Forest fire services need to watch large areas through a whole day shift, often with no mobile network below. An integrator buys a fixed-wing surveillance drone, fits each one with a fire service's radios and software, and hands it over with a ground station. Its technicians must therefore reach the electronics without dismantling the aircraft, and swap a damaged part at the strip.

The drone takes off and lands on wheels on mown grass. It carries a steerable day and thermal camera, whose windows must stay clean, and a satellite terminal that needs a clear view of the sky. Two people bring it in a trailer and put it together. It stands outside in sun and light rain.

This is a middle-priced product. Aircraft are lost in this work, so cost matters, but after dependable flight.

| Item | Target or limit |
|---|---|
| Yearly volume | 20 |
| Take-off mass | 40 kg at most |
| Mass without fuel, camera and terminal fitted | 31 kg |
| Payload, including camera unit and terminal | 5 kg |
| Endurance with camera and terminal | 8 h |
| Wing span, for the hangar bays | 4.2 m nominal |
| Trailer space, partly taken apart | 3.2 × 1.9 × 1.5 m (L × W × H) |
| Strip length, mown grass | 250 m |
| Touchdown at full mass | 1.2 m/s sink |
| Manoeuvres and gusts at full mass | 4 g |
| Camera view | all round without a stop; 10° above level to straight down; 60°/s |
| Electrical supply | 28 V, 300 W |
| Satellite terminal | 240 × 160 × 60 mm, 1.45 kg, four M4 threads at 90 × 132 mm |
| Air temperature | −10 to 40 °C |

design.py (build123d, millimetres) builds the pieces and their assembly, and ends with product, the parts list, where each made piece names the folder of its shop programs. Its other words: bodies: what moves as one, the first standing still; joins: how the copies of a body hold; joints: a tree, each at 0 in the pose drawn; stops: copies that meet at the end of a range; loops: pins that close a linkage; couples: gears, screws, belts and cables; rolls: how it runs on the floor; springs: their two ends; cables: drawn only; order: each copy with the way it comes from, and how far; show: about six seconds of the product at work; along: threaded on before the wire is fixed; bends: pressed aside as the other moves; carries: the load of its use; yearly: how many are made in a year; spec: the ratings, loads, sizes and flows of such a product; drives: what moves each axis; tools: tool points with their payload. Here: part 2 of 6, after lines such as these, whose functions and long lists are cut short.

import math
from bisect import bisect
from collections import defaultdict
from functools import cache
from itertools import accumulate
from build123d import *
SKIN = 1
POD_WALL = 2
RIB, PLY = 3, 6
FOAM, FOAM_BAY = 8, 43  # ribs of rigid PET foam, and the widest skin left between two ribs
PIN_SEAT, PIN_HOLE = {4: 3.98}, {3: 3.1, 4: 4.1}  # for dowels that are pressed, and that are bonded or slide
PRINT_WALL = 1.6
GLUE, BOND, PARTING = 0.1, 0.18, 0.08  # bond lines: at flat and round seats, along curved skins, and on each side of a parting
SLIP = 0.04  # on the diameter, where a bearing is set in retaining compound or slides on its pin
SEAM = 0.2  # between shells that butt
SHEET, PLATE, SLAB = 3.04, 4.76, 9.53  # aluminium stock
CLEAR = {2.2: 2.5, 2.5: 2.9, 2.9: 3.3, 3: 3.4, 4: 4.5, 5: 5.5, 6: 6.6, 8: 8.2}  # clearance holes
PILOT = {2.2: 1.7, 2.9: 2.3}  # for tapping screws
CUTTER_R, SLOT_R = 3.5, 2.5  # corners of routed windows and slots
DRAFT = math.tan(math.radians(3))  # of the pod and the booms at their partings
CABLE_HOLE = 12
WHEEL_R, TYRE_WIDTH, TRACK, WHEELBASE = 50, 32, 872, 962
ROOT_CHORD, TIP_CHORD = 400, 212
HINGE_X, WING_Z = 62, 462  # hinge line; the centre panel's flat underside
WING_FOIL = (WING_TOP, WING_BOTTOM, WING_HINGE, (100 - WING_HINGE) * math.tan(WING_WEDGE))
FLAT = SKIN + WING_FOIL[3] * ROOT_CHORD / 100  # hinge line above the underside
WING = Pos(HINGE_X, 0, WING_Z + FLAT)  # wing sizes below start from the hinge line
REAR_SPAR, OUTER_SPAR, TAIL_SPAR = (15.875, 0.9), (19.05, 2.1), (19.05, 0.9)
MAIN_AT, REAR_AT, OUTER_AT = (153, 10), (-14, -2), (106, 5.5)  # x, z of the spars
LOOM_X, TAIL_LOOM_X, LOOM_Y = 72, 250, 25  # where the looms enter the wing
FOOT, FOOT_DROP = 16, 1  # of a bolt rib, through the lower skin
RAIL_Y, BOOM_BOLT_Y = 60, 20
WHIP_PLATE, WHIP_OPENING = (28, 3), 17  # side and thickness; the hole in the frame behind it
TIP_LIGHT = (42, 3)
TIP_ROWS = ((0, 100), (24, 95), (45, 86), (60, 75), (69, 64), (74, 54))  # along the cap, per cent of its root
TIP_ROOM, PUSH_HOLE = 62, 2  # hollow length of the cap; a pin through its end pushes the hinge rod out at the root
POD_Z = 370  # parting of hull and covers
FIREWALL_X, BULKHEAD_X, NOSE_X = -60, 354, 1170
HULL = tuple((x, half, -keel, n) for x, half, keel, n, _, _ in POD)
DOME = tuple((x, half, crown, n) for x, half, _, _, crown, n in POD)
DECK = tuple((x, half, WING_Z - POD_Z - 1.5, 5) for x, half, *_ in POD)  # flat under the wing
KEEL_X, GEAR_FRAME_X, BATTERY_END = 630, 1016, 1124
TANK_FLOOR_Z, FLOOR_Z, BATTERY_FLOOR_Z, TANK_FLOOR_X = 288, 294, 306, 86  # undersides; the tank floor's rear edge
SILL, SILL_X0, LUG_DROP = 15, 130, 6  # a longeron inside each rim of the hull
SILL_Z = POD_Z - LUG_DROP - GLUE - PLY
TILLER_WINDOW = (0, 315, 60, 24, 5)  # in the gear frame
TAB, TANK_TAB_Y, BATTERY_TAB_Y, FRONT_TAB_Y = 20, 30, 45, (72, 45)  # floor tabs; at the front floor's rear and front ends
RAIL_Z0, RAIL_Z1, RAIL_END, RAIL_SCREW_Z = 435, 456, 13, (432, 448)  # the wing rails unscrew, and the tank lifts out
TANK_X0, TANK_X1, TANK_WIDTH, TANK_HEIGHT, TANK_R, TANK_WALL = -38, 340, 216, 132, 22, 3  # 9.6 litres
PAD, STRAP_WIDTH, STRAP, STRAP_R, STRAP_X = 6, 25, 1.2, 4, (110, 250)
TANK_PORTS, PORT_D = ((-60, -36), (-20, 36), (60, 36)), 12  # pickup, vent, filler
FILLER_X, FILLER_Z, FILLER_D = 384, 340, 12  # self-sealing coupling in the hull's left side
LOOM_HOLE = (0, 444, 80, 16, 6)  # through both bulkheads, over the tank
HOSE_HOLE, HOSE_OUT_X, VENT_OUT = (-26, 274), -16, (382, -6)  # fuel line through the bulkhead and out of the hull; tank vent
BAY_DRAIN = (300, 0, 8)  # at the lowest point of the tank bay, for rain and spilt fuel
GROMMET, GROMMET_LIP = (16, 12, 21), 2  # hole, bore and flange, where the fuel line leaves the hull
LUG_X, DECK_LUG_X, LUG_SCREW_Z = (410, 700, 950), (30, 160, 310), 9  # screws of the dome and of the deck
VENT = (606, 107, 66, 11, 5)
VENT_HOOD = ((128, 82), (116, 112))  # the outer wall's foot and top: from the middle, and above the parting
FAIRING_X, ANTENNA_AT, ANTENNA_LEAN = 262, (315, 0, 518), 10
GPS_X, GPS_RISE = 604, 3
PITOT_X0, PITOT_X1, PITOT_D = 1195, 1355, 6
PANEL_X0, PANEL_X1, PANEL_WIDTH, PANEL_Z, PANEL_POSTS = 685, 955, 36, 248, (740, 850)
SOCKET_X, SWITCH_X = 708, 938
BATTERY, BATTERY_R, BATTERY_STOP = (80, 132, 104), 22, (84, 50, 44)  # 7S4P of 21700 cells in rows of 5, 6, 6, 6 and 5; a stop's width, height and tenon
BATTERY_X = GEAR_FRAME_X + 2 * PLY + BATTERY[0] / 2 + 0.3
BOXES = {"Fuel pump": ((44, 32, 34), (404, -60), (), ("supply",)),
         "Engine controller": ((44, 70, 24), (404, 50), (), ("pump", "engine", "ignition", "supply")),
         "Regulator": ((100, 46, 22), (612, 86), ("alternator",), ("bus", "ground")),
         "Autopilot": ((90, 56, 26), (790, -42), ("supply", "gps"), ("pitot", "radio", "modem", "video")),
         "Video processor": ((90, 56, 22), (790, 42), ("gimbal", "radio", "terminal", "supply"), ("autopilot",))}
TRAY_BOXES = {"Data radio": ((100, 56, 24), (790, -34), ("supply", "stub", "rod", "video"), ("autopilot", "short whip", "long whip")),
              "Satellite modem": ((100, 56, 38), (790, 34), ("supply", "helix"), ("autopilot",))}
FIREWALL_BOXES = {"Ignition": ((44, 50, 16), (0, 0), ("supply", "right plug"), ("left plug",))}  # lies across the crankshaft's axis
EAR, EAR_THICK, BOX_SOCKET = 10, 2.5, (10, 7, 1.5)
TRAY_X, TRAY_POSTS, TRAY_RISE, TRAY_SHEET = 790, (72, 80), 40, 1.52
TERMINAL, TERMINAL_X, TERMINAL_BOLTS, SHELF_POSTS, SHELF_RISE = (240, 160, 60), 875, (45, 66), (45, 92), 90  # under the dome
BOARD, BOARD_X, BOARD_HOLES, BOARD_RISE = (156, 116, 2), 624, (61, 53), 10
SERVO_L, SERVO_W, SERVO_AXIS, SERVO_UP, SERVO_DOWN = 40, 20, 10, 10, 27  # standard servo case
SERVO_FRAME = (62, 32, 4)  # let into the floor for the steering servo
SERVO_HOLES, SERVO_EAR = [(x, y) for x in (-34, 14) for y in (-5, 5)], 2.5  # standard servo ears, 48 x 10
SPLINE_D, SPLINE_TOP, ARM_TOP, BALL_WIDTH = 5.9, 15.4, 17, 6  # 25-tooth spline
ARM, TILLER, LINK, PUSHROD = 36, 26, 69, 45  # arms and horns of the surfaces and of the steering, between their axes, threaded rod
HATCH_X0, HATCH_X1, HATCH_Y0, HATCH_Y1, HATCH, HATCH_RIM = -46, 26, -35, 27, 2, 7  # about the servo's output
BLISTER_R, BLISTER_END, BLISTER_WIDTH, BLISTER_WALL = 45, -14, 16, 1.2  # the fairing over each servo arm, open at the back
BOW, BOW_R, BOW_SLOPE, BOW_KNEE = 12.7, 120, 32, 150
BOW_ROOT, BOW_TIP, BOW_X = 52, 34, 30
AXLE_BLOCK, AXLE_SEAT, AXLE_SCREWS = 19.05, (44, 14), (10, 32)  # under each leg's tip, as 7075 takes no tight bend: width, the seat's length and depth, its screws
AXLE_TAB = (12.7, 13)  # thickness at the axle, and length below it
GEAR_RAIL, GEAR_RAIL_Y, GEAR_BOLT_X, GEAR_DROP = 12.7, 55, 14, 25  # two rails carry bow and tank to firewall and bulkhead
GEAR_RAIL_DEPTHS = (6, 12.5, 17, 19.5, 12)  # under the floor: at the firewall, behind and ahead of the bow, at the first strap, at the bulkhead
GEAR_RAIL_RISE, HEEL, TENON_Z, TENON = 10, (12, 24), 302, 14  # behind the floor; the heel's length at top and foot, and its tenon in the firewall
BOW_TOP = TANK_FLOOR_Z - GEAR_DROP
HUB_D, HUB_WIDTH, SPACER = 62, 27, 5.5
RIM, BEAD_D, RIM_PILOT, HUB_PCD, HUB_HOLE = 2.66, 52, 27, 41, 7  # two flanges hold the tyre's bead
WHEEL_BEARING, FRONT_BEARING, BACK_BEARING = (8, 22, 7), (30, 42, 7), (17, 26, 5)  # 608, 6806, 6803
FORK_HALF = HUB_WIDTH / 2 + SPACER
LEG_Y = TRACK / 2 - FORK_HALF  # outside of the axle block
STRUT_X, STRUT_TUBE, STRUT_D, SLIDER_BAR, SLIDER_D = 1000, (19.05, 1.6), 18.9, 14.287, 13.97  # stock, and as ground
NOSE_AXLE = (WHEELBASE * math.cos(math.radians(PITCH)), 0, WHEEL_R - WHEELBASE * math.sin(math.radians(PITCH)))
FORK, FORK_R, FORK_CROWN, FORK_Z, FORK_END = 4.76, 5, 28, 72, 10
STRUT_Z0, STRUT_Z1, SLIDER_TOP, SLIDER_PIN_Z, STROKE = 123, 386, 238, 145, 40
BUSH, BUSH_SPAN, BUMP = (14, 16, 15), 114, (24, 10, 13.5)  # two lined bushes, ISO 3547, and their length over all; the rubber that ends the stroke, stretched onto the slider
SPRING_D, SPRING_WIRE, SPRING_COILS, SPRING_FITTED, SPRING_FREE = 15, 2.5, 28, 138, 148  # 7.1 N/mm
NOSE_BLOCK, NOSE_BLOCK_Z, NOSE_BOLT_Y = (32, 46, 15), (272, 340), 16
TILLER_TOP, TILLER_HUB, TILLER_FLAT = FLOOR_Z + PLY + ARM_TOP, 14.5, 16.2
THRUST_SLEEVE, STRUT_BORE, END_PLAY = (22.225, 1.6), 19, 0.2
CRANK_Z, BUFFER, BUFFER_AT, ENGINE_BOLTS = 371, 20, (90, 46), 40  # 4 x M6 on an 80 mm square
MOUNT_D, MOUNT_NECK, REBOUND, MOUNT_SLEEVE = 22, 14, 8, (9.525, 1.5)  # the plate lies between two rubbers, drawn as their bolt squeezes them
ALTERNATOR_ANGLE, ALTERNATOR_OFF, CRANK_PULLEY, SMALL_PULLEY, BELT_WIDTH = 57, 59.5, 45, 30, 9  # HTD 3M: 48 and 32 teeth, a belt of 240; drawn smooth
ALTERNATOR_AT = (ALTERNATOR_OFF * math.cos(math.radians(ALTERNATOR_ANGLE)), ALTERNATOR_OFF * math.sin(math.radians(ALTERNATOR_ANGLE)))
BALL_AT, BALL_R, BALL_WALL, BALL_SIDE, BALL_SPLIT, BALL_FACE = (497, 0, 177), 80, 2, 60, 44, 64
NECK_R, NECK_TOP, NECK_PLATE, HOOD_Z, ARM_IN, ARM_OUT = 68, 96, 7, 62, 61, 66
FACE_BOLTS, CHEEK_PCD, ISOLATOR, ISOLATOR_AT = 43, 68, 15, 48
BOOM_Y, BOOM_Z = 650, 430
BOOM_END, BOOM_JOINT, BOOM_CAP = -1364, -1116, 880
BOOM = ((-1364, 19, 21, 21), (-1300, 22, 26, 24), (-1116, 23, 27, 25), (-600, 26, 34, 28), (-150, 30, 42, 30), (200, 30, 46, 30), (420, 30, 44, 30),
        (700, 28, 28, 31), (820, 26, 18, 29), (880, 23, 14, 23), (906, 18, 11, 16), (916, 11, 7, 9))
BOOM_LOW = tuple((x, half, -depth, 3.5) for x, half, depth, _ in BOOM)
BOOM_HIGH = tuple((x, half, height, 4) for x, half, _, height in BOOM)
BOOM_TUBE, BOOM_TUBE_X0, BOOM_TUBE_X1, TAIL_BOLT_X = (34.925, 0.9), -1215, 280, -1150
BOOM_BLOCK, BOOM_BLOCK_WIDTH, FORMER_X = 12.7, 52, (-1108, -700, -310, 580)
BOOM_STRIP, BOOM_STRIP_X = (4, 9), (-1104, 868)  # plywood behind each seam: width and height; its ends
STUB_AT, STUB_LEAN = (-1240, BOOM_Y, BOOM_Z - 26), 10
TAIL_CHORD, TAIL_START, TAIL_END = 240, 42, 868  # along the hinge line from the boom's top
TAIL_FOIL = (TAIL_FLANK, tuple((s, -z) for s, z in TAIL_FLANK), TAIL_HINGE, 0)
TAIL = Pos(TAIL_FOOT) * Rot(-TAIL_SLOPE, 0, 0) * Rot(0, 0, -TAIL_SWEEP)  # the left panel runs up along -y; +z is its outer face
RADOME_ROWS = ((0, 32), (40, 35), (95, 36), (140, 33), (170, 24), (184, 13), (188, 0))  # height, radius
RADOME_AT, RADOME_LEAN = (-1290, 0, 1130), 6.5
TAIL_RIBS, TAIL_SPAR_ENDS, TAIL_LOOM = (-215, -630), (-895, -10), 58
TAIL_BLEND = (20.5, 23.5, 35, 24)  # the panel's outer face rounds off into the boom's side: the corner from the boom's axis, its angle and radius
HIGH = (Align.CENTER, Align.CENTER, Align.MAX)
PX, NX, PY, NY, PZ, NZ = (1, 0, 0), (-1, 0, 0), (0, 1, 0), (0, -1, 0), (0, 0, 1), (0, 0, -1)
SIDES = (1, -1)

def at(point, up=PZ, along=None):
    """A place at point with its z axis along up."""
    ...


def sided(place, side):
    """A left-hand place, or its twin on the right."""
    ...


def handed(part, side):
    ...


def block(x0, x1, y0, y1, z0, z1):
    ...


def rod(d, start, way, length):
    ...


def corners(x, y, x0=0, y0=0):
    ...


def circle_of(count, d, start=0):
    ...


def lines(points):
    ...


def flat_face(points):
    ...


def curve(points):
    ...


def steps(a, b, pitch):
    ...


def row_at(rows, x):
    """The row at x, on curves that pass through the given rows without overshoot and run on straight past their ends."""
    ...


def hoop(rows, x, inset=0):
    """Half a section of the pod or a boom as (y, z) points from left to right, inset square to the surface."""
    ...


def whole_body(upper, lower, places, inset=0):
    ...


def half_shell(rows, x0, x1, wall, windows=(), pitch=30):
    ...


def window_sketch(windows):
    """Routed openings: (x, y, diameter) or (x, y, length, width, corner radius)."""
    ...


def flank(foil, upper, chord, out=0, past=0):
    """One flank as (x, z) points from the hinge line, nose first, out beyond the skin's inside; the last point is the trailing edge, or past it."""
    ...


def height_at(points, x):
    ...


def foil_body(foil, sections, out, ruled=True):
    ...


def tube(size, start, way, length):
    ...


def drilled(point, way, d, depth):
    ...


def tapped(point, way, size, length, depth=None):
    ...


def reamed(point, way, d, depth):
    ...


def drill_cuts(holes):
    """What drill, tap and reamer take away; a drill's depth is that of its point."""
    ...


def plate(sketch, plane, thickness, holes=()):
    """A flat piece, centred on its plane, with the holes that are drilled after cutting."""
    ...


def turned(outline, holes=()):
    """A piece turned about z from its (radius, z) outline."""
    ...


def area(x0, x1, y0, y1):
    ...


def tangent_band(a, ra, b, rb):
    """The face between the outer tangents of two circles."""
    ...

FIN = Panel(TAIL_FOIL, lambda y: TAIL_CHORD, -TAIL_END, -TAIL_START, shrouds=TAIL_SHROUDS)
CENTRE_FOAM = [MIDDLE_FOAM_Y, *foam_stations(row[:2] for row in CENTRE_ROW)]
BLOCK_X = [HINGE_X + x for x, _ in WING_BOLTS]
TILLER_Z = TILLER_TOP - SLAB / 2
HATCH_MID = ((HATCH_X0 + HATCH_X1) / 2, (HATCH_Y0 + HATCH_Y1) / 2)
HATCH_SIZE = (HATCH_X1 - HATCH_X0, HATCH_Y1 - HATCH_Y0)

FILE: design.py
HATCH_SCREWS = corners((HATCH_SIZE[0] - HATCH_RIM) / 2 - 0.5, (HATCH_SIZE[1] - HATCH_RIM) / 2 - 0.5)


def make_servo_hatch(side):
    """About the servo's output, which lies along y."""
    face, middle = -SERVO_W / 2 - HATCH, HATCH_Y1 - BLISTER_WIDTH / 2
    with BuildPart() as hatch:
        for wall, mode in ((0, Mode.ADD), (BLISTER_WALL, Mode.SUBTRACT)):
            with BuildSketch(Plane.XZ.offset(-middle)):
                Circle(BLISTER_R - wall)
                add(area(BLISTER_END, BLISTER_R, -BLISTER_R, face), mode=Mode.INTERSECT)
            extrude(amount=BLISTER_WIDTH / 2 - wall, both=True, mode=mode)
            if not wall:
                fillet(hatch.edges().filter_by(GeomType.CIRCLE), 2)
        add(block(HATCH_X1 - CUTTER_R, BLISTER_R, 0, HATCH_Y1, face - 0.4, face), mode=Mode.SUBTRACT)  # clears the skin
        add([rod(7, (0, HATCH_Y1, -ARM), NY, 3), rod(5, (*(a + b for a, b in zip(HATCH_MID, HATCH_SCREWS[0])), face), NZ, BLISTER_R)], mode=Mode.SUBTRACT)  # for key and driver
        with BuildSketch(Plane.XY.offset(-SERVO_W / 2)):
            with Locations(HATCH_MID):
                RectangleRounded(*HATCH_SIZE, CUTTER_R)
                with Locations(*HATCH_SCREWS):
                    Circle(CLEAR[2.2] / 2, mode=Mode.SUBTRACT)
            with Locations((0, ARM_TOP - 2)):
                RectangleRounded(31, 5.4, 1, mode=Mode.SUBTRACT)  # for the arm
        extrude(amount=-HATCH)
        for x, way in ((SERVO_AXIS, 1), (SERVO_AXIS - SERVO_L, -1)):
            add(block(x + way * 0.3, x + way * 8, -8, 0, -SERVO_W / 2, SERVO_W / 2))
        add([rod(PILOT[2.9], (x, 0, z), NY, 8) for x, z in SERVO_HOLES], mode=Mode.SUBTRACT)
    return handed(hatch.part, side)


def make_hatch_frame():
    with BuildPart() as frame:
        with BuildSketch():
            RectangleRounded(HATCH_SIZE[0] - 2 * GLUE, HATCH_SIZE[1] - 2 * GLUE, CUTTER_R)
            RectangleRounded(*(size - 2 * HATCH_RIM for size in HATCH_SIZE), 1, mode=Mode.SUBTRACT)
            with Locations(*HATCH_SCREWS):
                Circle(PILOT[2.2] / 2, mode=Mode.SUBTRACT)
        extrude(amount=8)
    return frame.part


WHIP_SEAT = SKIN + BOND - FLAT  # where a whip's plate meets its frame, from the hinge line
WHIP_SCREWS = corners(10, 10)


def whip_frame_sketch():
    """Fits between two foam ribs."""
    with BuildSketch() as frame:
        Rectangle(WHIP_PLATE[0] + 6, CENTRE_FOAM[3] - CENTRE_FOAM[2] - FOAM - 2 * GLUE)
        add(window_sketch([(0, 0, WHIP_OPENING), *((*point, PILOT[2.9]) for point in WHIP_SCREWS)]), mode=Mode.SUBTRACT)
    return frame.sketch


def make_whip_frame():
    return plate(whip_frame_sketch(), Plane.XY, PLY)


def whip_plate_sketch():
    with BuildSketch() as part:
        RectangleRounded(WHIP_PLATE[0], WHIP_PLATE[0], CUTTER_R)
        add(window_sketch([(0, 0, 6.4), *((*point, CLEAR[2.9]) for point in WHIP_SCREWS)]), mode=Mode.SUBTRACT)
    return part.sketch


def make_whip_plate():
    return plate(whip_plate_sketch(), Plane.XY, WHIP_PLATE[1])


# ================================================================ tips, tail sockets, apex and radome
LIGHT_STEM = (8, 10)


@cache
def make_wing_tip(side):
    if side < 0:
        return handed(make_wing_tip(1), side)
    sections, end = [(y, TIP_CHORD * share / 100) for y, share in TIP_ROWS], TIP_ROWS[-1][0]
    with BuildPart() as tip:
        add(foil_body(WING_FOIL, sections, SKIN, False))
        add(foil_body(WING_FOIL, [(-1, TIP_CHORD), *sections[1:3], (TIP_ROOM, sections[3][1] * 0.96)], SKIN - PRINT_WALL - 0.4, False), mode=Mode.SUBTRACT)
        add([rod(LIGHT_STEM[0] + 2 * GLUE, (TIP_LIGHT[0], end + 1, TIP_LIGHT[1]), NY, 20), rod(PUSH_HOLE, (0, end + 1, 0), NY, 20)], mode=Mode.SUBTRACT)
    return tip.part


def tail_stub(y0, y1, inside=False):
    """A length of the left tail panel in aircraft axes, or the room in it, which leaves a boss for the spar."""
    stub = foil_body(TAIL_FOIL, [(y0, TAIL_CHORD), (y1, TAIL_CHORD)], SKIN - PRINT_WALL if inside else SKIN)
    return TAIL * (stub - block(OUTER_AT[0] - 13, OUTER_AT[0] + 13, TAIL_SPAR_ENDS[0] - 3, 40, -20, 20) - block(-100, -55, -1000, 100, -20, 20) if inside else stub)


def tail_bores(y, way):
    """Spar seat, cable way and powder outlet through an end wall."""
    y0, y1 = TAIL_SPAR_ENDS
    return [TAIL * cut for cut in (rod(TAIL_SPAR[0] + 2 * GLUE, (OUTER_AT[0], y0 - SEAM, 0), PY, y1 - y0 + 2 * SEAM), rod(18, (TAIL_LOOM, y, 0), way, 8), rod(10, (135, y, 0), way, 8))]


def tail_foot_room(inset=0):
    """What is kept of the panel's foot."""
    out, up, angle, radius = TAIL_BLEND
    y, z, foot = BOOM_Y + out - inset, BOOM_Z + up - inset * math.tan(math.radians(angle / 2)), BOOM_Z + 15
    with BuildPart() as room:
        with BuildSketch(Plane.YZ.offset(BOOM_END + 2 + inset)) as profile:
            Polygon((0, foot), (y, foot), (y, z), (y - TAIL_CHORD * math.tan(math.radians(angle)), z + TAIL_CHORD), (0, z + TAIL_CHORD), align=None)
            fillet(profile.vertices().group_by(Axis.Y)[1], radius - inset)
        extrude(amount=BOOM_JOINT - BOOM_END - 3 - 2 * inset)
    return room.part


@cache
def tail_socket_body():
    root, land = FIN.y1 + GLUE, 9  # the boom tube bears on three lands
    with BuildPart() as socket:
        add(tail_stub(root, 30) & tail_foot_room())
        add(tail_stub(root + 2, 28, True) & tail_foot_room(PRINT_WALL + 1), mode=Mode.SUBTRACT)
        add(Pos(0, BOOM_Y, BOOM_Z) * whole_body(BOOM_HIGH, BOOM_LOW, steps(BOOM_END, BOOM_JOINT - SEAM, 40)))
        for x0, x1 in ((BOOM_END + land, BOOM_TUBE_X0 - 3), (BOOM_TUBE_X0 + land, TAIL_BOLT_X - land), (TAIL_BOLT_X + land, BOOM_JOINT - land)):
            add(Pos(0, BOOM_Y, BOOM_Z) * whole_body(BOOM_HIGH, BOOM_LOW, steps(x0, x1, 40), PRINT_WALL + 0.4), mode=Mode.SUBTRACT)
        add(rod(BOOM_TUBE[0] + 0.3, (BOOM_TUBE_X0, BOOM_Y, BOOM_Z), PX, 200), mode=Mode.SUBTRACT)
        add(rod(BOOM_TUBE[0] - 5, (BOOM_TUBE_X0 - 5, BOOM_Y, BOOM_Z), PX, 10), mode=Mode.SUBTRACT)
        add(tail_bores(root - 1, PY), mode=Mode.SUBTRACT)
        add(TAIL * rod(18, (TAIL_LOOM, -20, 0), (0, 1, -0.55), 30), mode=Mode.SUBTRACT)  # cable way from the boom
        add(rod(CLEAR[4], (TAIL_BOLT_X, BOOM_Y - 30, BOOM_Z), PY, 60), mode=Mode.SUBTRACT)
        add([rod(13, (TAIL_BOLT_X, BOOM_Y + way * 21, BOOM_Z), (0, way, 0), 5) for way in SIDES], mode=Mode.SUBTRACT)
        add(rod(LIGHT_STEM[0] + 2 * GLUE, (BOOM_END - 1, BOOM_Y, BOOM_Z), PX, 12), mode=Mode.SUBTRACT)
    return socket.part


STUB = Pos(STUB_AT) * Rot(0, 180 + STUB_LEAN, 0)


def make_tail_socket(side):
    with BuildPart() as socket:
        add(tail_socket_body())
        if side < 0:  # seat of the stub antenna
            add(STUB * rod(12, (0, 0, 2), NZ, 9))
            add(STUB * rod(4 + 2 * GLUE, (0, 0, 3), NZ, 12), mode=Mode.SUBTRACT)
    return handed(socket.part, side)


RADOME = Pos(RADOME_AT) * Rot(0, -RADOME_LEAN, 0)
PEDESTAL, RADOME_SPIGOT = 40, 8


def make_apex():
    root, left, base = FIN.y0 - GLUE, block(-1600, -1000, 0, 200, 900, 1300), RADOME_ROWS[0][1]
    outside, room = tail_stub(-960, root) & left, tail_stub(-970, root - 2, True) & left
    with BuildPart() as apex:
        add([outside, outside.mirror(Plane.XZ)])
        add(RADOME * rod(2 * base, (0, 0, 0), NZ, PEDESTAL))
        add(RADOME * rod(2 * (base - PRINT_WALL - GLUE), (0, 0, 0), PZ, RADOME_SPIGOT))
        add([room, room.mirror(Plane.XZ)], mode=Mode.SUBTRACT)
        add(RADOME * rod(2 * base - 8, (0, 0, 2), NZ, PEDESTAL - 10), mode=Mode.SUBTRACT)
        add([cut for bore in tail_bores(root + 1, NY) for cut in (bore, bore.mirror(Plane.XZ))], mode=Mode.SUBTRACT)
        add(RADOME * rod(8 + 2 * GLUE, (0, 0, 0), PZ, 10), mode=Mode.SUBTRACT)
    return apex.part


def make_radome():
    with BuildPart() as radome:
        for wall, mode in ((0, Mode.ADD), (PRINT_WALL, Mode.SUBTRACT)):
            rows = [(r - wall * (r > 0), h - wall * (r < 30)) for h, r in RADOME_ROWS]
            with BuildSketch(Plane.XZ):
                with BuildLine():
                    Spline(*rows, tangents=((0.06, 1), (-1, 0)))
                    Polyline(rows[-1], (0, 0), rows[0])
                make_face()
            revolve(axis=Axis.Z, mode=mode)
    return radome.part


# ================================================================ booms
BOLT_FACE = WING_Z - FOOT_DROP  # where the wing's feet bear
BOOM_WINDOWS = [*((x, 0, BOOM_BLOCK + 4, BOOM_BLOCK_WIDTH + 2, SLOT_R) for x in BLOCK_X), (HINGE_X + TAIL_LOOM_X, 0, CABLE_HOLE + 4)]


def make_boom_shell(upper):
    return half_shell(BOOM_HIGH if upper else BOOM_LOW, BOOM_JOINT, BOOM_CAP, SKIN, BOOM_WINDOWS if upper else (), 60)


def section_face(upper, lower, x, inset, z=0):
    return Face(Wire([curve([(y, z + up) for y, up in hoop(upper, x, inset)]), curve([(y, z + up) for y, up in hoop(lower, x, inset)][::-1])]))


def strip_edge(x):
    """The outer edge of a seam strip."""
    return row_at(BOOM, x)[0] - DRAFT * BOOM_STRIP[1] / 2 - SKIN - GLUE


def boom_strip_sketch():
    outer = [(x, strip_edge(x)) for x in steps(*BOOM_STRIP_X, 30)]
    inner = [(x, y - BOOM_STRIP[0]) for x, y in outer]
    with BuildSketch() as strip:
        add(Face(Wire([curve(inner), *lines([inner[-1], outer[-1]]), curve(outer[::-1]), *lines([outer[0], inner[0]])])))
    return strip.sketch


def make_boom_strip():
    """Both shells lap onto it."""
    return plate(boom_strip_sketch(), Plane.XZ, BOOM_STRIP[1])


def strip_notches(x):
    return [area(side * (strip_edge(x) - BOOM_STRIP[0] - GLUE), side * 40, -BOOM_STRIP[1] / 2 - GLUE, BOOM_STRIP[1] / 2 + GLUE) for side in SIDES]


def former_sketch(k):
    x = FORMER_X[k]
    with BuildSketch() as former:
        add(section_face(BOOM_HIGH, BOOM_LOW, x + math.copysign(RIB / 2, x), SKIN + BOND))
        Circle(BOOM_TUBE[0] / 2 + GLUE, mode=Mode.SUBTRACT)
        if x > BOOM_STRIP_X[0]:
            add(strip_notches(x), mode=Mode.SUBTRACT)
    return former.sketch


def make_boom_former(k):
    return plate(former_sketch(k), Plane.YZ, RIB)


def boom_block_sketch():
    with BuildSketch() as part:
        add(section_face(BOOM_HIGH, BOOM_LOW, BLOCK_X[0], SKIN + BOND))
        add(area(-40, 40, -24, 16), mode=Mode.INTERSECT)
        add(area(-BOOM_BLOCK_WIDTH / 2, BOOM_BLOCK_WIDTH / 2, 0, BOLT_FACE - BOOM_Z))
        Circle(BOOM_TUBE[0] / 2 + GLUE, mode=Mode.SUBTRACT)
        add(strip_notches(BLOCK_X[0]), mode=Mode.SUBTRACT)
    return part.sketch


BLOCK_PIN_Y = round(strip_edge(BLOCK_X[0]) - BOOM_STRIP[0] - GLUE, 1)  # dowels set and clock each block, and the strips cover them
BOOM_BLOCK_HOLES = [*(tapped((0, side * BOOM_BOLT_Y, BOLT_FACE - BOOM_Z), NZ, 5, 12.5) for side in SIDES), *(drilled((0, side * (BLOCK_PIN_Y + 1), 0), (0, -side, 0), PIN_HOLE[3], 12) for side in SIDES)]


def make_boom_block():
    return plate(boom_block_sketch(), Plane.YZ, BOOM_BLOCK, BOOM_BLOCK_HOLES)


def nose_cap(upper, lower, x, wall, places):
    """A printed end with a spigot that lies in the shells."""
    with BuildPart() as cap:
        add(whole_body(upper, lower, [x + SEAM, *places]))
        add(whole_body(upper, lower, steps(x - 10, x + 2, 4), wall + 0.15))
        add(whole_body(upper, lower, steps(x - 12, places[1], 6), wall + 2.2), mode=Mode.SUBTRACT)
    return cap.part


def make_boom_nose():
    return nose_cap(BOOM_HIGH, BOOM_LOW, BOOM_CAP, SKIN, (890, 899, 906, 912, 916))


# ================================================================ pod
PANEL_WINDOW = ((PANEL_X0 + PANEL_X1) / 2, 0, PANEL_X1 - PANEL_X0, PANEL_WIDTH, 8)
HULL_WINDOWS = [(BALL_AT[0], 0, 2 * NECK_R + 10), (STRUT_X, 0, 26), (HOSE_OUT_X, HOSE_HOLE[0], GROMMET[0]), (*VENT_OUT, 8), (*PANEL_WINDOW[:2], PANEL_WINDOW[2] + 1, PANEL_WIDTH + 1, 8.5),
                BAY_DRAIN, *((BOW_X, side * GEAR_RAIL_Y, BOW_ROOT + 5, GEAR_RAIL + 4, CUTTER_R) for side in SIDES)]
RAIL_LUG = 18
DECK_WINDOWS = [*((x, side * RAIL_Y, RAIL_LUG + 4, SLAB + 4, CUTTER_R) for x in BLOCK_X for side in SIDES), *((HINGE_X + x, 0, 30, 2 * LOOM_Y + 24, 8) for x in (LOOM_X, TAIL_LOOM_X))]
DOME_WINDOWS = [(GPS_X, 0, 10), *((VENT[0], side * VENT[1], *VENT[2:]) for side in SIDES)]
DECK_END, DOME_START = BULKHEAD_X - GLUE, BULKHEAD_X + SEAM


def half_width(rows, x, z, inset):
    return max(point.X for point in curve(hoop(rows, x, inset)).find_intersection_points(Edge.make_line((0, z), (200, z))))


def keel_place(x, y):
    """On the outside of the hull's bottom, with z pointing out of it."""
    def point(x, y):
        return Vector(x, y, POD_Z + height_at(hoop(HULL, x), y))

    return at(point(x, y), (point(x, y + 5) - point(x, y - 5)).cross(point(x + 5, y) - point(x - 5, y)))


def lug_place(x):
    """On the left rim of the hull, with z pointing out of the pod and x up."""
    return at((x, row_at(HULL, x)[0], 0), (row_at(HULL, x - 1)[0] - row_at(HULL, x + 1)[0], 2, 0), PZ)


def filler_place():
    """On the outside of the hull, with z pointing out of it."""
    low, middle, high = (half_width(HULL, FILLER_X, FILLER_Z - POD_Z + dz, 0) for dz in (-5, 0, 5))
    return at((FILLER_X, middle, FILLER_Z - POD_Z), (0, 10, low - high))


def hole_at(place, d):
    """Through a shell, square to it."""
    return drilled(tuple(place.position + Plane(place).z_dir), tuple(-Plane(place).z_dir), d, 4 + 0.6 * d)


DOME_SCREWS, DECK_SCREWS = ([sided(lug_place(x) * Pos(LUG_SCREW_Z, 0, -DRAFT * (LUG_SCREW_Z - 3.8)), side) for x in row for side in SIDES] for row in (LUG_X, DECK_LUG_X))
DOME_HOLES, DECK_HOLES = ([hole_at(place, 5) for place in places] for places in (DOME_SCREWS, DECK_SCREWS))
FILLER = filler_place()
HULL_HOLES = [hole_at(FILLER, FILLER_D + 0.5)]


def make_pod_hull():
    with BuildPart() as hull:
        add(half_shell(HULL, FIREWALL_X, NOSE_X, POD_WALL, HULL_WINDOWS))
        add(drill_cuts(HULL_HOLES), mode=Mode.SUBTRACT)
    return hull.part


def make_deck():
    with BuildPart() as deck:
        add(half_shell(DECK, FIREWALL_X, DECK_END, POD_WALL, DECK_WINDOWS))
        add(drill_cuts(DECK_HOLES), mode=Mode.SUBTRACT)
    return deck.part


def make_dome_cover():
    with BuildPart() as cover:
        add(half_shell(DOME, DOME_START, NOSE_X, POD_WALL, DOME_WINDOWS))
        add(drill_cuts(DOME_HOLES), mode=Mode.SUBTRACT)
    return cover.part


def make_vent_hood(side):
    """Keeps rain out of a slot in the dome; it is open below."""
    (x, _, length, *_), half = VENT, VENT[2] / 2 + 4
    with BuildPart() as hood:
        for wall, mode in ((0, Mode.ADD), (BLISTER_WALL, Mode.SUBTRACT)):
            foot, top = ((y - wall, POD_Z + z - wall) for y, z in VENT_HOOD)
            with BuildSketch(Plane.YZ.offset(x)):
                Polygon((80, foot[1]), foot, top, (80, top[1]), align=None)
            extrude(amount=half - wall, both=True, mode=mode)
        add(Pos(0, 0, POD_Z) * whole_body(DOME, HULL, steps(x - 40, x + 40, 20), -0.15), mode=Mode.SUBTRACT)
    return handed(hood.part, side)


def make_cover_lug():
    with BuildPart() as lug:
        with BuildSketch(Plane.XZ):
            Polygon((-LUG_DROP, -POD_WALL - LUG_DROP * DRAFT - BOND), (-LUG_DROP, -POD_WALL - 9), (16, -POD_WALL - 9), (16, -POD_WALL - 16 * DRAFT - 0.6), (0, -POD_WALL - GLUE), align=None)
        extrude(amount=9, both=True)
        add(rod(5, (LUG_SCREW_Z, 0, 0), NZ, 12), mode=Mode.SUBTRACT)
    return lug.part


def make_nose_cone():
    with BuildPart() as cone:
        add(nose_cap(DOME, HULL, NOSE_X, POD_WALL, (1181, 1191, 1200, 1208, 1214)))
        add(rod(PITOT_D + 2 * GLUE, (NOSE_X, 0, 0), PX, 60), mode=Mode.SUBTRACT)
    return cone.part


ANTENNA = Pos(ANTENNA_AT) * Rot(0, -ANTENNA_LEAN, 0)


def make_wing_fairing():
    """Carries the line of the dome back onto the wing; its rim is 1 mm high."""
    skin, foot = flank(WING_FOIL, True, ROOT_CHORD, SKIN), WING_Z + 22
    rim = [(x, half_width(DOME, x, max(WING.position.Z + height_at(skin, min(x - HINGE_X, skin[1][0])), foot) + 1.2 - POD_Z, 0)) for x in steps(FAIRING_X, DECK_END, 10)]
    plan = [*((x, -y) for x, y in rim[::-1]), (FAIRING_X - 4, 0), *rim]
    with BuildPart() as fairing:
        with BuildSketch(Plane.XY.offset(foot)):
            add(Face(Wire([curve(plan), *lines([plan[-1], plan[0]])])))
        extrude(amount=50)
        add(Pos(0, 0, POD_Z) * whole_body(DOME, HULL, steps(FAIRING_X - 10, DECK_END + 10, 30)), mode=Mode.INTERSECT)
        add(ANTENNA * rod(18, (0, 0, 2), NZ, 14))
        add(WING * foil_body(WING_FOIL, [(-150, ROOT_CHORD), (150, ROOT_CHORD)], SKIN + 0.15), mode=Mode.SUBTRACT)
        add(ANTENNA * rod(6 + 2 * GLUE, (0, 0, 3), NZ, 30), mode=Mode.SUBTRACT)
        add(block(ANTENNA_AT[0], BULKHEAD_X, -3, 3, WING_Z, ANTENNA_AT[2] - 7), mode=Mode.SUBTRACT)  # for the lead
    return fairing.part


GPS_Z = POD_Z + row_at(DOME, GPS_X)[1] + GPS_RISE


def make_gps_base():
    with BuildPart() as base:
        with Locations((GPS_X, 0, GPS_Z)):
            Cone(26, 19, 8, align=HIGH)
        add(Pos(0, 0, POD_Z) * whole_body(DOME, HULL, steps(GPS_X - 40, GPS_X + 40, 20), -0.15), mode=Mode.SUBTRACT)
        add(rod(8 + 2 * GLUE, (GPS_X, 0, GPS_Z), NZ, 10), mode=Mode.SUBTRACT)
    return base.part


def tab_slots(y, z):
    return [area(side * y - TAB / 2 - GLUE, side * y + TAB / 2 + GLUE, z - GLUE, z + PLY + GLUE) for side in SIDES]


def rail_slots(z0, z1):
    return [area(side * GEAR_RAIL_Y - GEAR_RAIL / 2 - GLUE, side * GEAR_RAIL_Y + GEAR_RAIL / 2 + GLUE, z0 - GLUE, z1 + GLUE) for side in SIDES]


RAIL_SCREWS = [(side * RAIL_Y, z) for side in SIDES for z in RAIL_SCREW_Z]
MOUNTS = corners(*BUFFER_AT, 0, CRANK_Z)


def ear_holes(size, x, y):
    return [(x + way * (size[0] + EAR) / 2, y) for way in SIDES]


def box_pilots(boxes):
    return [(*point, PILOT[2.9]) for size, place, *_ in boxes.values() for point in ear_holes(size, *place)]


def firewall_sketch():
    holes = [*((*point, CLEAR[6]) for point in MOUNTS), *((*point, CLEAR[5]) for point in RAIL_SCREWS), *((y, CRANK_Z - z, d) for y, z, d in box_pilots(FIREWALL_BOXES))]
    with BuildSketch() as frame:
        add(section_face(DECK, HULL, FIREWALL_X, POD_WALL + BOND, POD_Z))
        add(rail_slots(TENON_Z, TENON_Z + TENON), mode=Mode.SUBTRACT)
        add(window_sketch([LOOM_HOLE, *holes]), mode=Mode.SUBTRACT)
    return frame.sketch


def bulkhead_sketch():
    inner = half_width(HULL, BULKHEAD_X, SILL_Z - POD_Z, POD_WALL + BOND) - SILL - 2 * GLUE
    sill_notches = [area(side * inner, side * 140, SILL_Z - GLUE, SILL_Z + PLY + GLUE) for side in SIDES]
    with BuildSketch() as frame:
        add(section_face(DOME, HULL, BULKHEAD_X, POD_WALL + BOND, POD_Z))
        add([*tab_slots(TANK_TAB_Y, TANK_FLOOR_Z), *tab_slots(FRONT_TAB_Y[0], FLOOR_Z), *rail_slots(TANK_FLOOR_Z - GEAR_RAIL_DEPTHS[-1], TANK_FLOOR_Z), *sill_notches], mode=Mode.SUBTRACT)
        add(window_sketch([LOOM_HOLE, (0, 367, 180, 94, 20), (*HOSE_HOLE, CABLE_HOLE), (0, ANTENNA_AT[2] - 12, 8), *((*point, CLEAR[5]) for point in RAIL_SCREWS)]), mode=Mode.SUBTRACT)
    return frame.sketch


def keel_frame_sketch():
    with BuildSketch() as frame:
        add(section_face(DOME, HULL, KEEL_X + PLY, POD_WALL + BOND, POD_Z))
        add(area(-140, 140, 0, FLOOR_Z - GLUE), mode=Mode.INTERSECT)
        add(window_sketch([(0, 273, 100, 18, 8)]), mode=Mode.SUBTRACT)
    return frame.sketch


NOSE_BOLTS = [(side * NOSE_BOLT_Y, z + NOSE_BLOCK[2] / 2) for z in NOSE_BLOCK_Z for side in SIDES]


def gear_frame_sketch():
    bolts = [(*point, CLEAR[4]) for point in NOSE_BOLTS]
    with BuildSketch() as frame:
        add(section_face(DOME, HULL, GEAR_FRAME_X + PLY, POD_WALL + BOND, POD_Z))
        add([*tab_slots(FRONT_TAB_Y[1], FLOOR_Z), *tab_slots(BATTERY_TAB_Y, BATTERY_FLOOR_Z)], mode=Mode.SUBTRACT)
        add(window_sketch([*bolts, TILLER_WINDOW, (0, 406, 116, 76, 24)]), mode=Mode.SUBTRACT)
    return frame.sketch


FRAMES = {"Firewall": (firewall_sketch, FIREWALL_X), "Bulkhead": (bulkhead_sketch, BULKHEAD_X), "Keel frame": (keel_frame_sketch, KEEL_X), "Gear frame": (gear_frame_sketch, GEAR_FRAME_X)}


def make_frame(name):
    return plate(FRAMES[name][0](), Plane.YZ, PLY)


def floor_sketch(x0, x1, z, rear_tab, front_tab, windows, notches=()):
    edge = [(x, half_width(HULL, x, z - POD_Z, POD_WALL + BOND)) for x in steps(x0, x1, 20)]
    right = [(x, -y) for x, y in edge]
    with BuildSketch() as floor:
        add(Face(Wire([curve(right), *lines([right[-1], edge[-1]]), curve(edge[::-1]), *lines([edge[0], right[0]])])))
        for x, y in ((x0 - PLY, rear_tab), (x1, front_tab)):
            add([area(x, x + PLY, side * y - TAB / 2, side * y + TAB / 2) for side in SIDES if y])
        for x, y in notches:  # for a strap
            add([area(x - STRAP_WIDTH / 2 - 1, x + STRAP_WIDTH / 2 + 1, *sorted((side * y, side * 140))) for side in SIDES], mode=Mode.SUBTRACT)
        if windows:
            add(window_sketch(windows), mode=Mode.SUBTRACT)
    return floor.sketch


def tank_floor_sketch():
    windows = [(x, 0, length, 2 * GEAR_RAIL_Y - GEAR_RAIL - 6, 20) for x, length in ((180, 80), (304, 50))]
    return floor_sketch(TANK_FLOOR_X, BULKHEAD_X, TANK_FLOOR_Z, 0, TANK_TAB_Y, windows, [(x, TANK_WIDTH / 2 - TANK_R) for x in STRAP_X])


STEERING_SERVO = Pos(STRUT_X - LINK, 0, FLOOR_Z + PLY)


def make_servo_frame():
    middle = SERVO_AXIS - SERVO_L / 2
    with BuildPart() as frame:
        with BuildSketch():
            add(window_sketch([(middle, 0, *SERVO_FRAME)]))
            add(window_sketch([(middle, 0, SERVO_L + 0.6, SERVO_W + 0.6, 0.5), *((*point, PILOT[2.9]) for point in SERVO_HOLES)]), mode=Mode.SUBTRACT)
        extrude(amount=-(PLY + 2))
    return frame.part

def front_floor_sketch():
    x = STEERING_SERVO.position.X
    windows = [(BALL_AT[0], 0, 76), (STRUT_X, 0, 24), (BOARD_X - 28, 0, 40, 70, 12), (SOCKET_X + 2, 0, 20, 40, 8), (874, 0, 14, 40, 6), (VENT_OUT[0], -16, 24, 40, 8),
               (x + SERVO_AXIS - SERVO_L / 2, 0, *(size + 2 * BOND for size in SERVO_FRAME[:2]), SERVO_FRAME[2] + BOND), *box_pilots(BOXES),
               *((*point, CLEAR[4]) for point in corners(ISOLATOR_AT, ISOLATOR_AT, BALL_AT[0])), *((x, 0, CLEAR[2.9]) for x in PANEL_POSTS),
               *((*point, CLEAR[3]) for point in [*corners(*BOARD_HOLES, BOARD_X), *corners(*TRAY_POSTS, TRAY_X)]), *((*point, CLEAR[4]) for point in corners(*SHELF_POSTS, TERMINAL_X))]
    return floor_sketch(BULKHEAD_X + PLY, GEAR_FRAME_X, FLOOR_Z, *FRONT_TAB_Y, windows)


STOP_X = [BATTERY_X + way * ((BATTERY[0] + PLY) / 2 + 0.2) for way in SIDES]


def battery_floor_sketch():
    mortises = [(x, 0, PLY + 3 * GLUE, BATTERY_STOP[2] + 2 * GLUE, 0.1) for x in STOP_X]
    return floor_sketch(GEAR_FRAME_X + PLY, BATTERY_END, BATTERY_FLOOR_Z, BATTERY_TAB_Y, 0, mortises, [(BATTERY_X, BATTERY[1] / 2 - STRAP_R)])


def battery_stop_sketch():
    """The pack stands between two; the heads of the steering block's screws lie sunk in the rear one."""
    (width, high, tenon), top = BATTERY_STOP, BATTERY_FLOOR_Z + PLY
    with BuildSketch() as stop:
        add(area(-width / 2, width / 2, top, top + high))
        fillet(stop.vertices().group_by(Axis.Y)[-1], 8)
        add(area(-tenon / 2, tenon / 2, BATTERY_FLOOR_Z, top))
        add(window_sketch([(*point, 12) for point in NOSE_BOLTS if point[1] > top]), mode=Mode.SUBTRACT)
    return stop.sketch


def make_battery_stop():
    return plate(battery_stop_sketch(), Plane.YZ, PLY)


FLOORS = {"Tank floor": (tank_floor_sketch, TANK_FLOOR_Z), "Front floor": (front_floor_sketch, FLOOR_Z), "Battery floor": (battery_floor_sketch, BATTERY_FLOOR_Z)}


def make_floor(name):
    return plate(FLOORS[name][0](), Plane.XY, PLY)


def sill_sketch():
    outer = [(x, half_width(HULL, x, SILL_Z - POD_Z, POD_WALL + GLUE)) for x in steps(SILL_X0, GEAR_FRAME_X, 30)]
    inner = [(x, y - SILL) for x, y in outer]
    with BuildSketch() as sill:
        add(Face(Wire([curve(inner), *lines([inner[-1], outer[-1]]), curve(outer[::-1]), *lines([outer[0], inner[0]])])))
    return sill.sketch


def make_sill():
    return plate(sill_sketch(), Plane.XZ, PLY)


RAIL_ENDS = ((FIREWALL_X + PLY, 1), (BULKHEAD_X, -1))  # x, and the way into the rail


def rail_sketch():
    with BuildSketch() as rail:
        add(area(FIREWALL_X + PLY, BULKHEAD_X, RAIL_Z0, RAIL_Z1))
        add([area(x, x + way * RAIL_END, RAIL_SCREW_Z[0] - 6, RAIL_Z0) for x, way in RAIL_ENDS])
        add([area(x - RAIL_LUG / 2, x + RAIL_LUG / 2, RAIL_Z0, BOLT_FACE) for x in BLOCK_X])
    return rail.sketch


RAIL_HOLES = [*(tapped((x, 0, BOLT_FACE), NZ, 5, 12.5) for x in BLOCK_X), *(tapped((x, 0, z), (way, 0, 0), 5, 15) for x, way in RAIL_ENDS for z in RAIL_SCREW_Z)]


def make_wing_rail():
    return plate(rail_sketch(), Plane.XZ, SLAB, RAIL_HOLES)


def tray_sketch():
    with BuildSketch() as tray:
        RectangleRounded(2 * TRAY_POSTS[0] + 14, 2 * TRAY_POSTS[1] + 14, 7)
        windows = [*((x - TRAY_X, y, d) for x, y, d in box_pilots(TRAY_BOXES)), *((*point, CLEAR[3]) for point in corners(*TRAY_POSTS))]
        add(window_sketch(windows), mode=Mode.SUBTRACT)
        with GridLocations(22, 22, 4, 7):
            RegularPolygon(9, 6, mode=Mode.SUBTRACT)
    return tray.sketch


def make_avionics_tray():
    return plate(tray_sketch(), Plane.XY, TRAY_SHEET)


def shelf_sketch():
    with BuildSketch() as shelf:
        RectangleRounded(2 * SHELF_POSTS[0] + 16, 2 * SHELF_POSTS[1] + 16, 8)
        windows = [(0, 0, 2 * SHELF_POSTS[0] - 24, 2 * TERMINAL_BOLTS[1] + 20, 14), *((*point, CLEAR[4]) for point in [*corners(*SHELF_POSTS), *corners(*TERMINAL_BOLTS)])]
        add(window_sketch(windows), mode=Mode.SUBTRACT)
    return shelf.sketch


def make_terminal_shelf():
    return plate(shelf_sketch(), Plane.XY, SHEET)


def make_power_board():
    with BuildPart() as board:
        with BuildSketch():
            Rectangle(*BOARD[:2])
            with Locations(*corners(*BOARD_HOLES)):
                Circle(1.6, mode=Mode.SUBTRACT)
        extrude(amount=BOARD[2])
    return board.part


def make_belly_panel():
    with BuildPart() as panel:
        with BuildSketch(Plane.XY.offset(PANEL_Z)):
            add(window_sketch([PANEL_WINDOW]))
        extrude(amount=9)
        with BuildSketch(Plane.XY.offset(PANEL_Z + 3)):
            add(window_sketch([(*PANEL_WINDOW[:2], PANEL_WINDOW[2] - 4, PANEL_WIDTH - 4, 6)]))
        extrude(amount=9, mode=Mode.SUBTRACT)
        add([rod(10, (x, 0, PANEL_Z), PZ, FLOOR_Z - PANEL_Z) for x in PANEL_POSTS])
        add([rod(PILOT[2.9], (x, 0, FLOOR_Z), NZ, 10) for x in PANEL_POSTS], mode=Mode.SUBTRACT)
        add([rod(d, (x, 0, PANEL_Z), PZ, 4) for x, d in ((SOCKET_X, 12.4), (SWITCH_X, 6.4))], mode=Mode.SUBTRACT)
    return panel.part


TANK_LENGTH = TANK_X1 - TANK_X0
TANK_HOLES = [drilled((TANK_LENGTH / 2, y, z), NX, PORT_D, 10) for y, z in TANK_PORTS]


def tank_body(inset=0):
    with BuildPart() as body:
        Box(TANK_LENGTH - 2 * inset, TANK_WIDTH - 2 * inset, TANK_HEIGHT - 2 * inset)
        fillet(body.edges(), TANK_R - inset)
    return body.part


def make_fuel_tank():
    with BuildPart() as tank:
        add(tank_body())
        add(tank_body(TANK_WALL), mode=Mode.SUBTRACT)
        add(drill_cuts(TANK_HOLES), mode=Mode.SUBTRACT)
    return tank.part


def pad_sketch():
    return window_sketch([(0, 0, 40, TANK_WIDTH - 2 * TANK_R, 4)])


def make_tank_pad():
    return plate(pad_sketch(), Plane.XY, PAD)


# ================================================================ landing gear
BOW_RUN = (LEG_Y - BOW / 2 - BOW_KNEE) / math.cos(math.radians(BOW_SLOPE))  # from the knee's corner to the tip
BOW_SETBACK = (BOW_R + BOW / 2) * math.tan(math.radians(BOW_SLOPE / 2))
BOW_FLAT, BOW_LEG = BOW_KNEE - BOW_SETBACK, BOW_RUN - BOW_SETBACK
BOW_END = Pos(0, BOW_KNEE, BOW_TOP - BOW / 2) * Rot(-BOW_SLOPE, 0, 0) * Pos(0, BOW_RUN, BOW / 2)  # on top of the left leg's tip
LEG_UP, LEG_BOLTS = Plane(BOW_END).z_dir, [(BOW_END * Pos(0, -back, 0)).position for back in AXLE_SCREWS]
BOW_BOLTS = corners(GEAR_BOLT_X, GEAR_RAIL_Y, BOW_X)
BOW_HOLES = [*(drilled((x, y, BOW_TOP), NZ, CLEAR[6], BOW + 4) for x, y in BOW_BOLTS),
             *(drilled((0, side * bolt.Y, bolt.Z), (0, -side * LEG_UP.Y, -LEG_UP.Z), CLEAR[6], BOW + 4) for side in SIDES for bolt in LEG_BOLTS)]
BOW_ROOT_X, BOW_TIP_X = (BOW_X - BOW_ROOT / 2, BOW_X + BOW_ROOT / 2), (-BOW_TIP / 2, BOW_TIP / 2)


def along(run, thickness, share=1):
    """From a run's start to its end. A run is a flat face that starts on y = 0 with its length, or a bend (x0, x1, inner radius, angle downward)."""
    if len(run) == 2:
        return Pos(0, run[1] * share, 0)
    middle = math.copysign(run[2] + thickness / 2, run[3])
    return Pos(0, 0, -middle) * Rot(-run[3] * share, 0, 0) * Pos(0, 0, middle)


def folded(place, thickness, runs):
    """Strip laid along y from place, its middle on z = 0."""
    solids = []
    for run in runs:
        if len(run) == 2:
            solids.append(place * Pos(0, 0, -thickness / 2) * Solid.extrude(run[0], (0, 0, thickness)))
        else:
            x0, x1, radius, angle = run
            section = flat_face([(x0, 0, -thickness / 2), (x1, 0, -thickness / 2), (x1, 0, thickness / 2), (x0, 0, thickness / 2)])
            solids.append(place * Solid.revolve(section, abs(angle), Axis((0, 0, -math.copysign(radius + thickness / 2, angle)), (-angle, 0, 0))))
        place *= along(run, thickness)
    return solids


def bow_runs():
    with BuildSketch() as leg:
        Polygon((BOW_ROOT_X[0], 0), (BOW_ROOT_X[1], 0), (BOW_TIP_X[1], BOW_LEG), (BOW_TIP_X[0], BOW_LEG), align=None)
        fillet(leg.vertices().group_by(Axis.Y)[-1], 6)
    return [(area(*BOW_ROOT_X, 0, BOW_FLAT), BOW_FLAT), (*BOW_ROOT_X, BOW_R, BOW_SLOPE), (leg.sketch.face(), BOW_LEG)]


def make_gear_bow():
    with BuildPart() as bow:
        add(folded(Pos(0, 0, BOW_TOP - BOW / 2), BOW, bow_runs()))
        mirror(about=Plane.XZ)
        add(drill_cuts(BOW_HOLES), mode=Mode.SUBTRACT)
    return bow.part


def under_leg(back, depth=0):
    """Back from a leg's tip and below its underside, as (outward, upward) from the axle on the axle block's outside."""
    point = (BOW_END * Pos(0, -back, -BOW - depth)).position
    return point.Y - LEG_Y, point.Z - WHEEL_R


def axle_block_sketch():
    (length, depth), (thick, below), slope = AXLE_SEAT, AXLE_TAB, math.tan(math.radians(BOW_SLOPE))
    shoulder, armpit = ((x, z0 - (x - x0) * slope) for x, (x0, z0) in ((0, under_leg(0)), (-thick, under_leg(0, depth))))
    with BuildSketch() as profile:
        Polygon(under_leg(length), under_leg(length, depth), armpit, (-thick, -below), (0, -below), shoulder, align=None)
        fillet([corner for corner in profile.vertices() if corner.X > -thick - 1], 5)
    return profile.sketch


AXLE_BLOCK_HOLES = [drilled((0, 0, 0), NX, CLEAR[8], AXLE_TAB[0] + 4),
                    *(tapped((x, 0, z), (-LEG_UP.Y, 0, -LEG_UP.Z), 6, AXLE_SEAT[1] + 2) for x, z in map(under_leg, AXLE_SCREWS))]


def make_axle_block():
    return plate(axle_block_sketch(), Plane.XZ, AXLE_BLOCK, AXLE_BLOCK_HOLES)


def gear_rail_sketch():
    rear, behind, ahead, deepest, front = (TANK_FLOOR_Z - depth for depth in GEAR_RAIL_DEPTHS)
    (x0, x1), wall, top, heel = BOW_ROOT_X, FIREWALL_X + PLY, TANK_FLOOR_Z + GEAR_RAIL_RISE, TENON_Z + TENON + 2
    with BuildSketch() as rail:
        Polygon((wall, heel), (wall, rear), (x0, behind), (x0, BOW_TOP), (x1, BOW_TOP), (x1, ahead), (STRAP_X[0], deepest), (BULKHEAD_X, front), (BULKHEAD_X + PLY, front),
                (BULKHEAD_X + PLY, TANK_FLOOR_Z), (TANK_FLOOR_X - GLUE, TANK_FLOOR_Z), (TANK_FLOOR_X - GEAR_RAIL_RISE, top), (wall + HEEL[1], top), (wall + HEEL[0], heel), align=None)
        fillet([corner for corner in rail.vertices() if x0 - 1 < corner.X < x1 + 1 and corner.Y > BOW_TOP + 1], 5)
        add(area(FIREWALL_X + GLUE, wall, TENON_Z, TENON_Z + TENON))
        add(window_sketch([(x, TANK_FLOOR_Z, STRAP_WIDTH + 4, 2 * STRAP + 1, 1) for x in STRAP_X]), mode=Mode.SUBTRACT)
    return rail.sketch


GEAR_RAIL_HOLES = [*(tapped((BOW_X + side * GEAR_BOLT_X, 0, BOW_TOP), PZ, 6, 14.5) for side in SIDES), tapped((FIREWALL_X + GLUE, 0, TENON_Z + TENON / 2), PX, 6, 12.5, 17)]


def make_gear_rail():
    return plate(gear_rail_sketch(), Plane.XZ, GEAR_RAIL, GEAR_RAIL_HOLES)


FORK_AXLE = (NOSE_AXLE[0] - STRUT_X, FORK_Z - FORK_R - NOSE_AXLE[2])  # in the leg, from the end of the bend
FORK_HOLES = [drilled((FORK_AXLE[0], FORK_HALF + FORK, NOSE_AXLE[2] - FORK_Z), NY, CLEAR[8], 2 * (FORK_HALF + FORK) + 4), drilled((0, 0, FORK), NZ, BUSH[0], FORK + 6)]


def fork_runs():
    x = FORK_CROWN / 2
    with BuildSketch() as leg:
        add(area(-x, x, 0, 8))
        add(flat_face([(-x, 8), (x, 8), (FORK_AXLE[0] + FORK_END * 0.7, FORK_AXLE[1] + FORK_END * 0.7), (FORK_AXLE[0] - FORK_END * 0.8, FORK_AXLE[1] - FORK_END * 0.55)]))
        with Locations(FORK_AXLE):
            Circle(FORK_END)
    return [(area(-x, x, 0, FORK_HALF - FORK_R), FORK_HALF - FORK_R), (-x, x, FORK_R, 90), (leg.sketch.face(), 0)]


def make_nose_fork():
    with BuildPart() as fork:
        add(folded(Pos(0, 0, FORK / 2), FORK, fork_runs()))
        mirror(about=Plane.XZ)
        add(drill_cuts(FORK_HOLES), mode=Mode.SUBTRACT)
    return fork.part


SLIDER_LENGTH, SLIDER_R = SLIDER_TOP - FORK_Z, SLIDER_D / 2
SLIDER = [(0, 0), (SLIDER_R, 0), (SLIDER_R, SLIDER_LENGTH - 1), (SLIDER_R - 0.3, SLIDER_LENGTH), (0, SLIDER_LENGTH)]
SLIDER_HOLES = [reamed((SLIDER_BAR / 2, 0, SLIDER_PIN_Z - FORK_Z), NX, PIN_SEAT[4], SLIDER_BAR + 3)]


def make_nose_slider():
    return turned(SLIDER, SLIDER_HOLES)


def bump_ring_sketch():
    with BuildSketch() as ring:
        Circle(BUMP[0] / 2)
        Circle(BUMP[2] / 2, mode=Mode.SUBTRACT)
    return ring.sketch


def make_bump_ring():
    return plate(bump_ring_sketch(), Plane.XY, BUMP[1])


SPRING_TOP = SLIDER_TOP + SPRING_FITTED
PLUG_PIN_Z, STRUT_R, STRUT_INSIDE = (SPRING_TOP + STRUT_Z1) / 2, STRUT_TUBE[0] / 2, STRUT_TUBE[0] / 2 - STRUT_TUBE[1]
# The bushes' seat, the plug's pin, and the tip of the steering arm's screw.
STRUT_HOLES = [{**drilled((0, 0, 0), PZ, BUSH[1] - 0.5, BUSH_SPAN + 7), "ream": BUSH[1]}, drilled((STRUT_R, 0, PLUG_PIN_Z - STRUT_Z0), NX, PIN_HOLE[4], 2 * STRUT_R + 3),
               drilled((0, STRUT_R, TILLER_Z - STRUT_Z0), NY, PIN_HOLE[4], 5)]


def make_steering_tube():
    with BuildPart() as part:
        add(tube((STRUT_D, STRUT_D / 2 - STRUT_INSIDE), (0, 0, 0), PZ, STRUT_Z1 - STRUT_Z0))
        with BuildSketch(Plane.YZ):
            with Locations((0, SLIDER_PIN_Z + STROKE / 2 - STRUT_Z0)):
                SlotCenterToCenter(STROKE, PIN_HOLE[4], rotation=90)
        extrude(amount=STRUT_R, both=True, mode=Mode.SUBTRACT)
        add(drill_cuts(STRUT_HOLES), mode=Mode.SUBTRACT)
    return part.part


PLUG_STEM, PLUG_REACH = STRUT_INSIDE - 0.125, STRUT_Z1 - SPRING_TOP
SPRING_PLUG = [(0, 0), (PLUG_STEM, 0), (PLUG_STEM, PLUG_REACH - 0.4), (PLUG_STEM - 0.4, PLUG_REACH), (0, PLUG_REACH)]
SPRING_PLUG_HOLES = [reamed((PLUG_STEM, 0, PLUG_REACH / 2), NX, PIN_SEAT[4], 2 * PLUG_STEM + 3)]


def make_spring_plug():
    """Seats the spring"""
    return turned(SPRING_PLUG, SPRING_PLUG_HOLES)


def make_nose_spring():
    return tube((SPRING_D, SPRING_WIRE), (0, 0, 0), PZ, SPRING_FITTED)


def tiller_sketch():
    with BuildSketch() as tiller:
        Circle(TILLER_HUB)
        add(tangent_band((0, 0), TILLER_HUB, (0, TILLER), 5))
        add(area(-TILLER_FLAT, 0, -5, 5))
        with Locations((0, TILLER)):
            Circle(5)
    return tiller.sketch


TILLER_HOLES = [drilled((0, 0, SLAB / 2), NZ, STRUT_BORE, SLAB + 7), tapped((0, TILLER, SLAB / 2), NZ, 3, SLAB + 1.5), tapped((-TILLER_FLAT, 0, 0), PX, 4, 9)]


def make_steering_arm():
    return plate(tiller_sketch(), Plane.XY, SLAB, TILLER_HOLES)


def nose_block_sketch():
    return window_sketch([(0, 0, *NOSE_BLOCK[:2], 2)])


NOSE_BLOCK_HOLES = [drilled((0, 0, NOSE_BLOCK[2] / 2), NZ, STRUT_BORE, NOSE_BLOCK[2] + 7), *(drilled((-NOSE_BLOCK[0] / 2, side * NOSE_BOLT_Y, 0), PX, CLEAR[4], NOSE_BLOCK[0] + 3) for side in SIDES)]


def make_steering_block():
    return plate(nose_block_sketch(), Plane.XY, NOSE_BLOCK[2], NOSE_BLOCK_HOLES)


HUB_R, HUB_FACE, HUB_SEAT = HUB_D / 2, HUB_WIDTH / 2, (WHEEL_BEARING[1] + SLIP) / 2
BEAD, BEAD_R, PILOT_R, HUB_LAND = HUB_FACE - RIM, BEAD_D / 2, RIM_PILOT / 2 - GLUE, HUB_FACE - WHEEL_BEARING[2]
HUB = [(9.8, -HUB_LAND), (HUB_SEAT, -HUB_LAND), (HUB_SEAT, 0.4 - HUB_FACE), (HUB_SEAT + 0.4, -HUB_FACE), (PILOT_R - 0.4, -HUB_FACE), (PILOT_R, 0.4 - HUB_FACE), (PILOT_R, -BEAD),
       (BEAD_R - 1, -BEAD), (BEAD_R, 1 - BEAD), (BEAD_R, BEAD), (HUB_R - 0.5, BEAD), (HUB_R, BEAD + 0.5), (HUB_R, HUB_FACE - 0.5), (HUB_R - 0.5, HUB_FACE),
       (HUB_SEAT + 0.4, HUB_FACE), (HUB_SEAT, HUB_FACE - 0.4), (HUB_SEAT, HUB_LAND), (9.8, HUB_LAND)]
RIM_SCREWS, HUB_WINDOWS = circle_of(3, HUB_PCD), circle_of(6, HUB_PCD, 30)
HUB_HOLES = [*(drilled((x, y, HUB_FACE), NZ, HUB_HOLE, HUB_WIDTH + 3) for x, y in HUB_WINDOWS), *(tapped((x, y, -BEAD), PZ, 3, 7) for x, y in RIM_SCREWS)]


def make_wheel_hub():
    return turned(HUB, HUB_HOLES)


def rim_sketch():
    with BuildSketch() as rim:
        Circle(HUB_R)
        add(window_sketch([(0, 0, RIM_PILOT), *((*point, HUB_HOLE) for point in HUB_WINDOWS), *((*point, CLEAR[3]) for point in RIM_SCREWS)]), mode=Mode.SUBTRACT)
    return rim.sketch


def make_wheel_rim():
    return plate(rim_sketch(), Plane.XY, RIM)


AXLE_SPACER, BEARING_SPACER = ([(4.1, 0), (6, 0), (6, length - 0.3), (5.7, length), (4.1, length)] for length in (SPACER, 2 * HUB_LAND))


def make_axle_spacer():
    return turned(AXLE_SPACER)


def make_bearing_spacer():
    return turned(BEARING_SPACER)


# ================================================================ engine installation
def engine_plate_sketch():
    bolts, mounts = corners(ENGINE_BOLTS, ENGINE_BOLTS), corners(*BUFFER_AT)
    with BuildSketch() as part:
        RectangleRounded(2 * ENGINE_BOLTS + 24, 2 * ENGINE_BOLTS + 24, 12)
        add([tangent_band(bolt, 12, mount, 14) for bolt, mount in zip(bolts, mounts)])
        add(window_sketch([(*point, 28) for point in mounts]))
        holes = [*((*point, CLEAR[6]) for point in bolts), *((*point, MOUNT_NECK + GLUE) for point in mounts)]
        add(window_sketch([*holes, (0, 0, 64, 64, 10)]), mode=Mode.SUBTRACT)
    return part.sketch


def make_engine_plate():
    return plate(engine_plate_sketch(), Plane.YZ, PLATE)


ALTERNATOR_BOLTS = [(ALTERNATOR_AT[0] + y, ALTERNATOR_AT[1] + z) for y, z in circle_of(4, 25, ALTERNATOR_ANGLE + 45)]
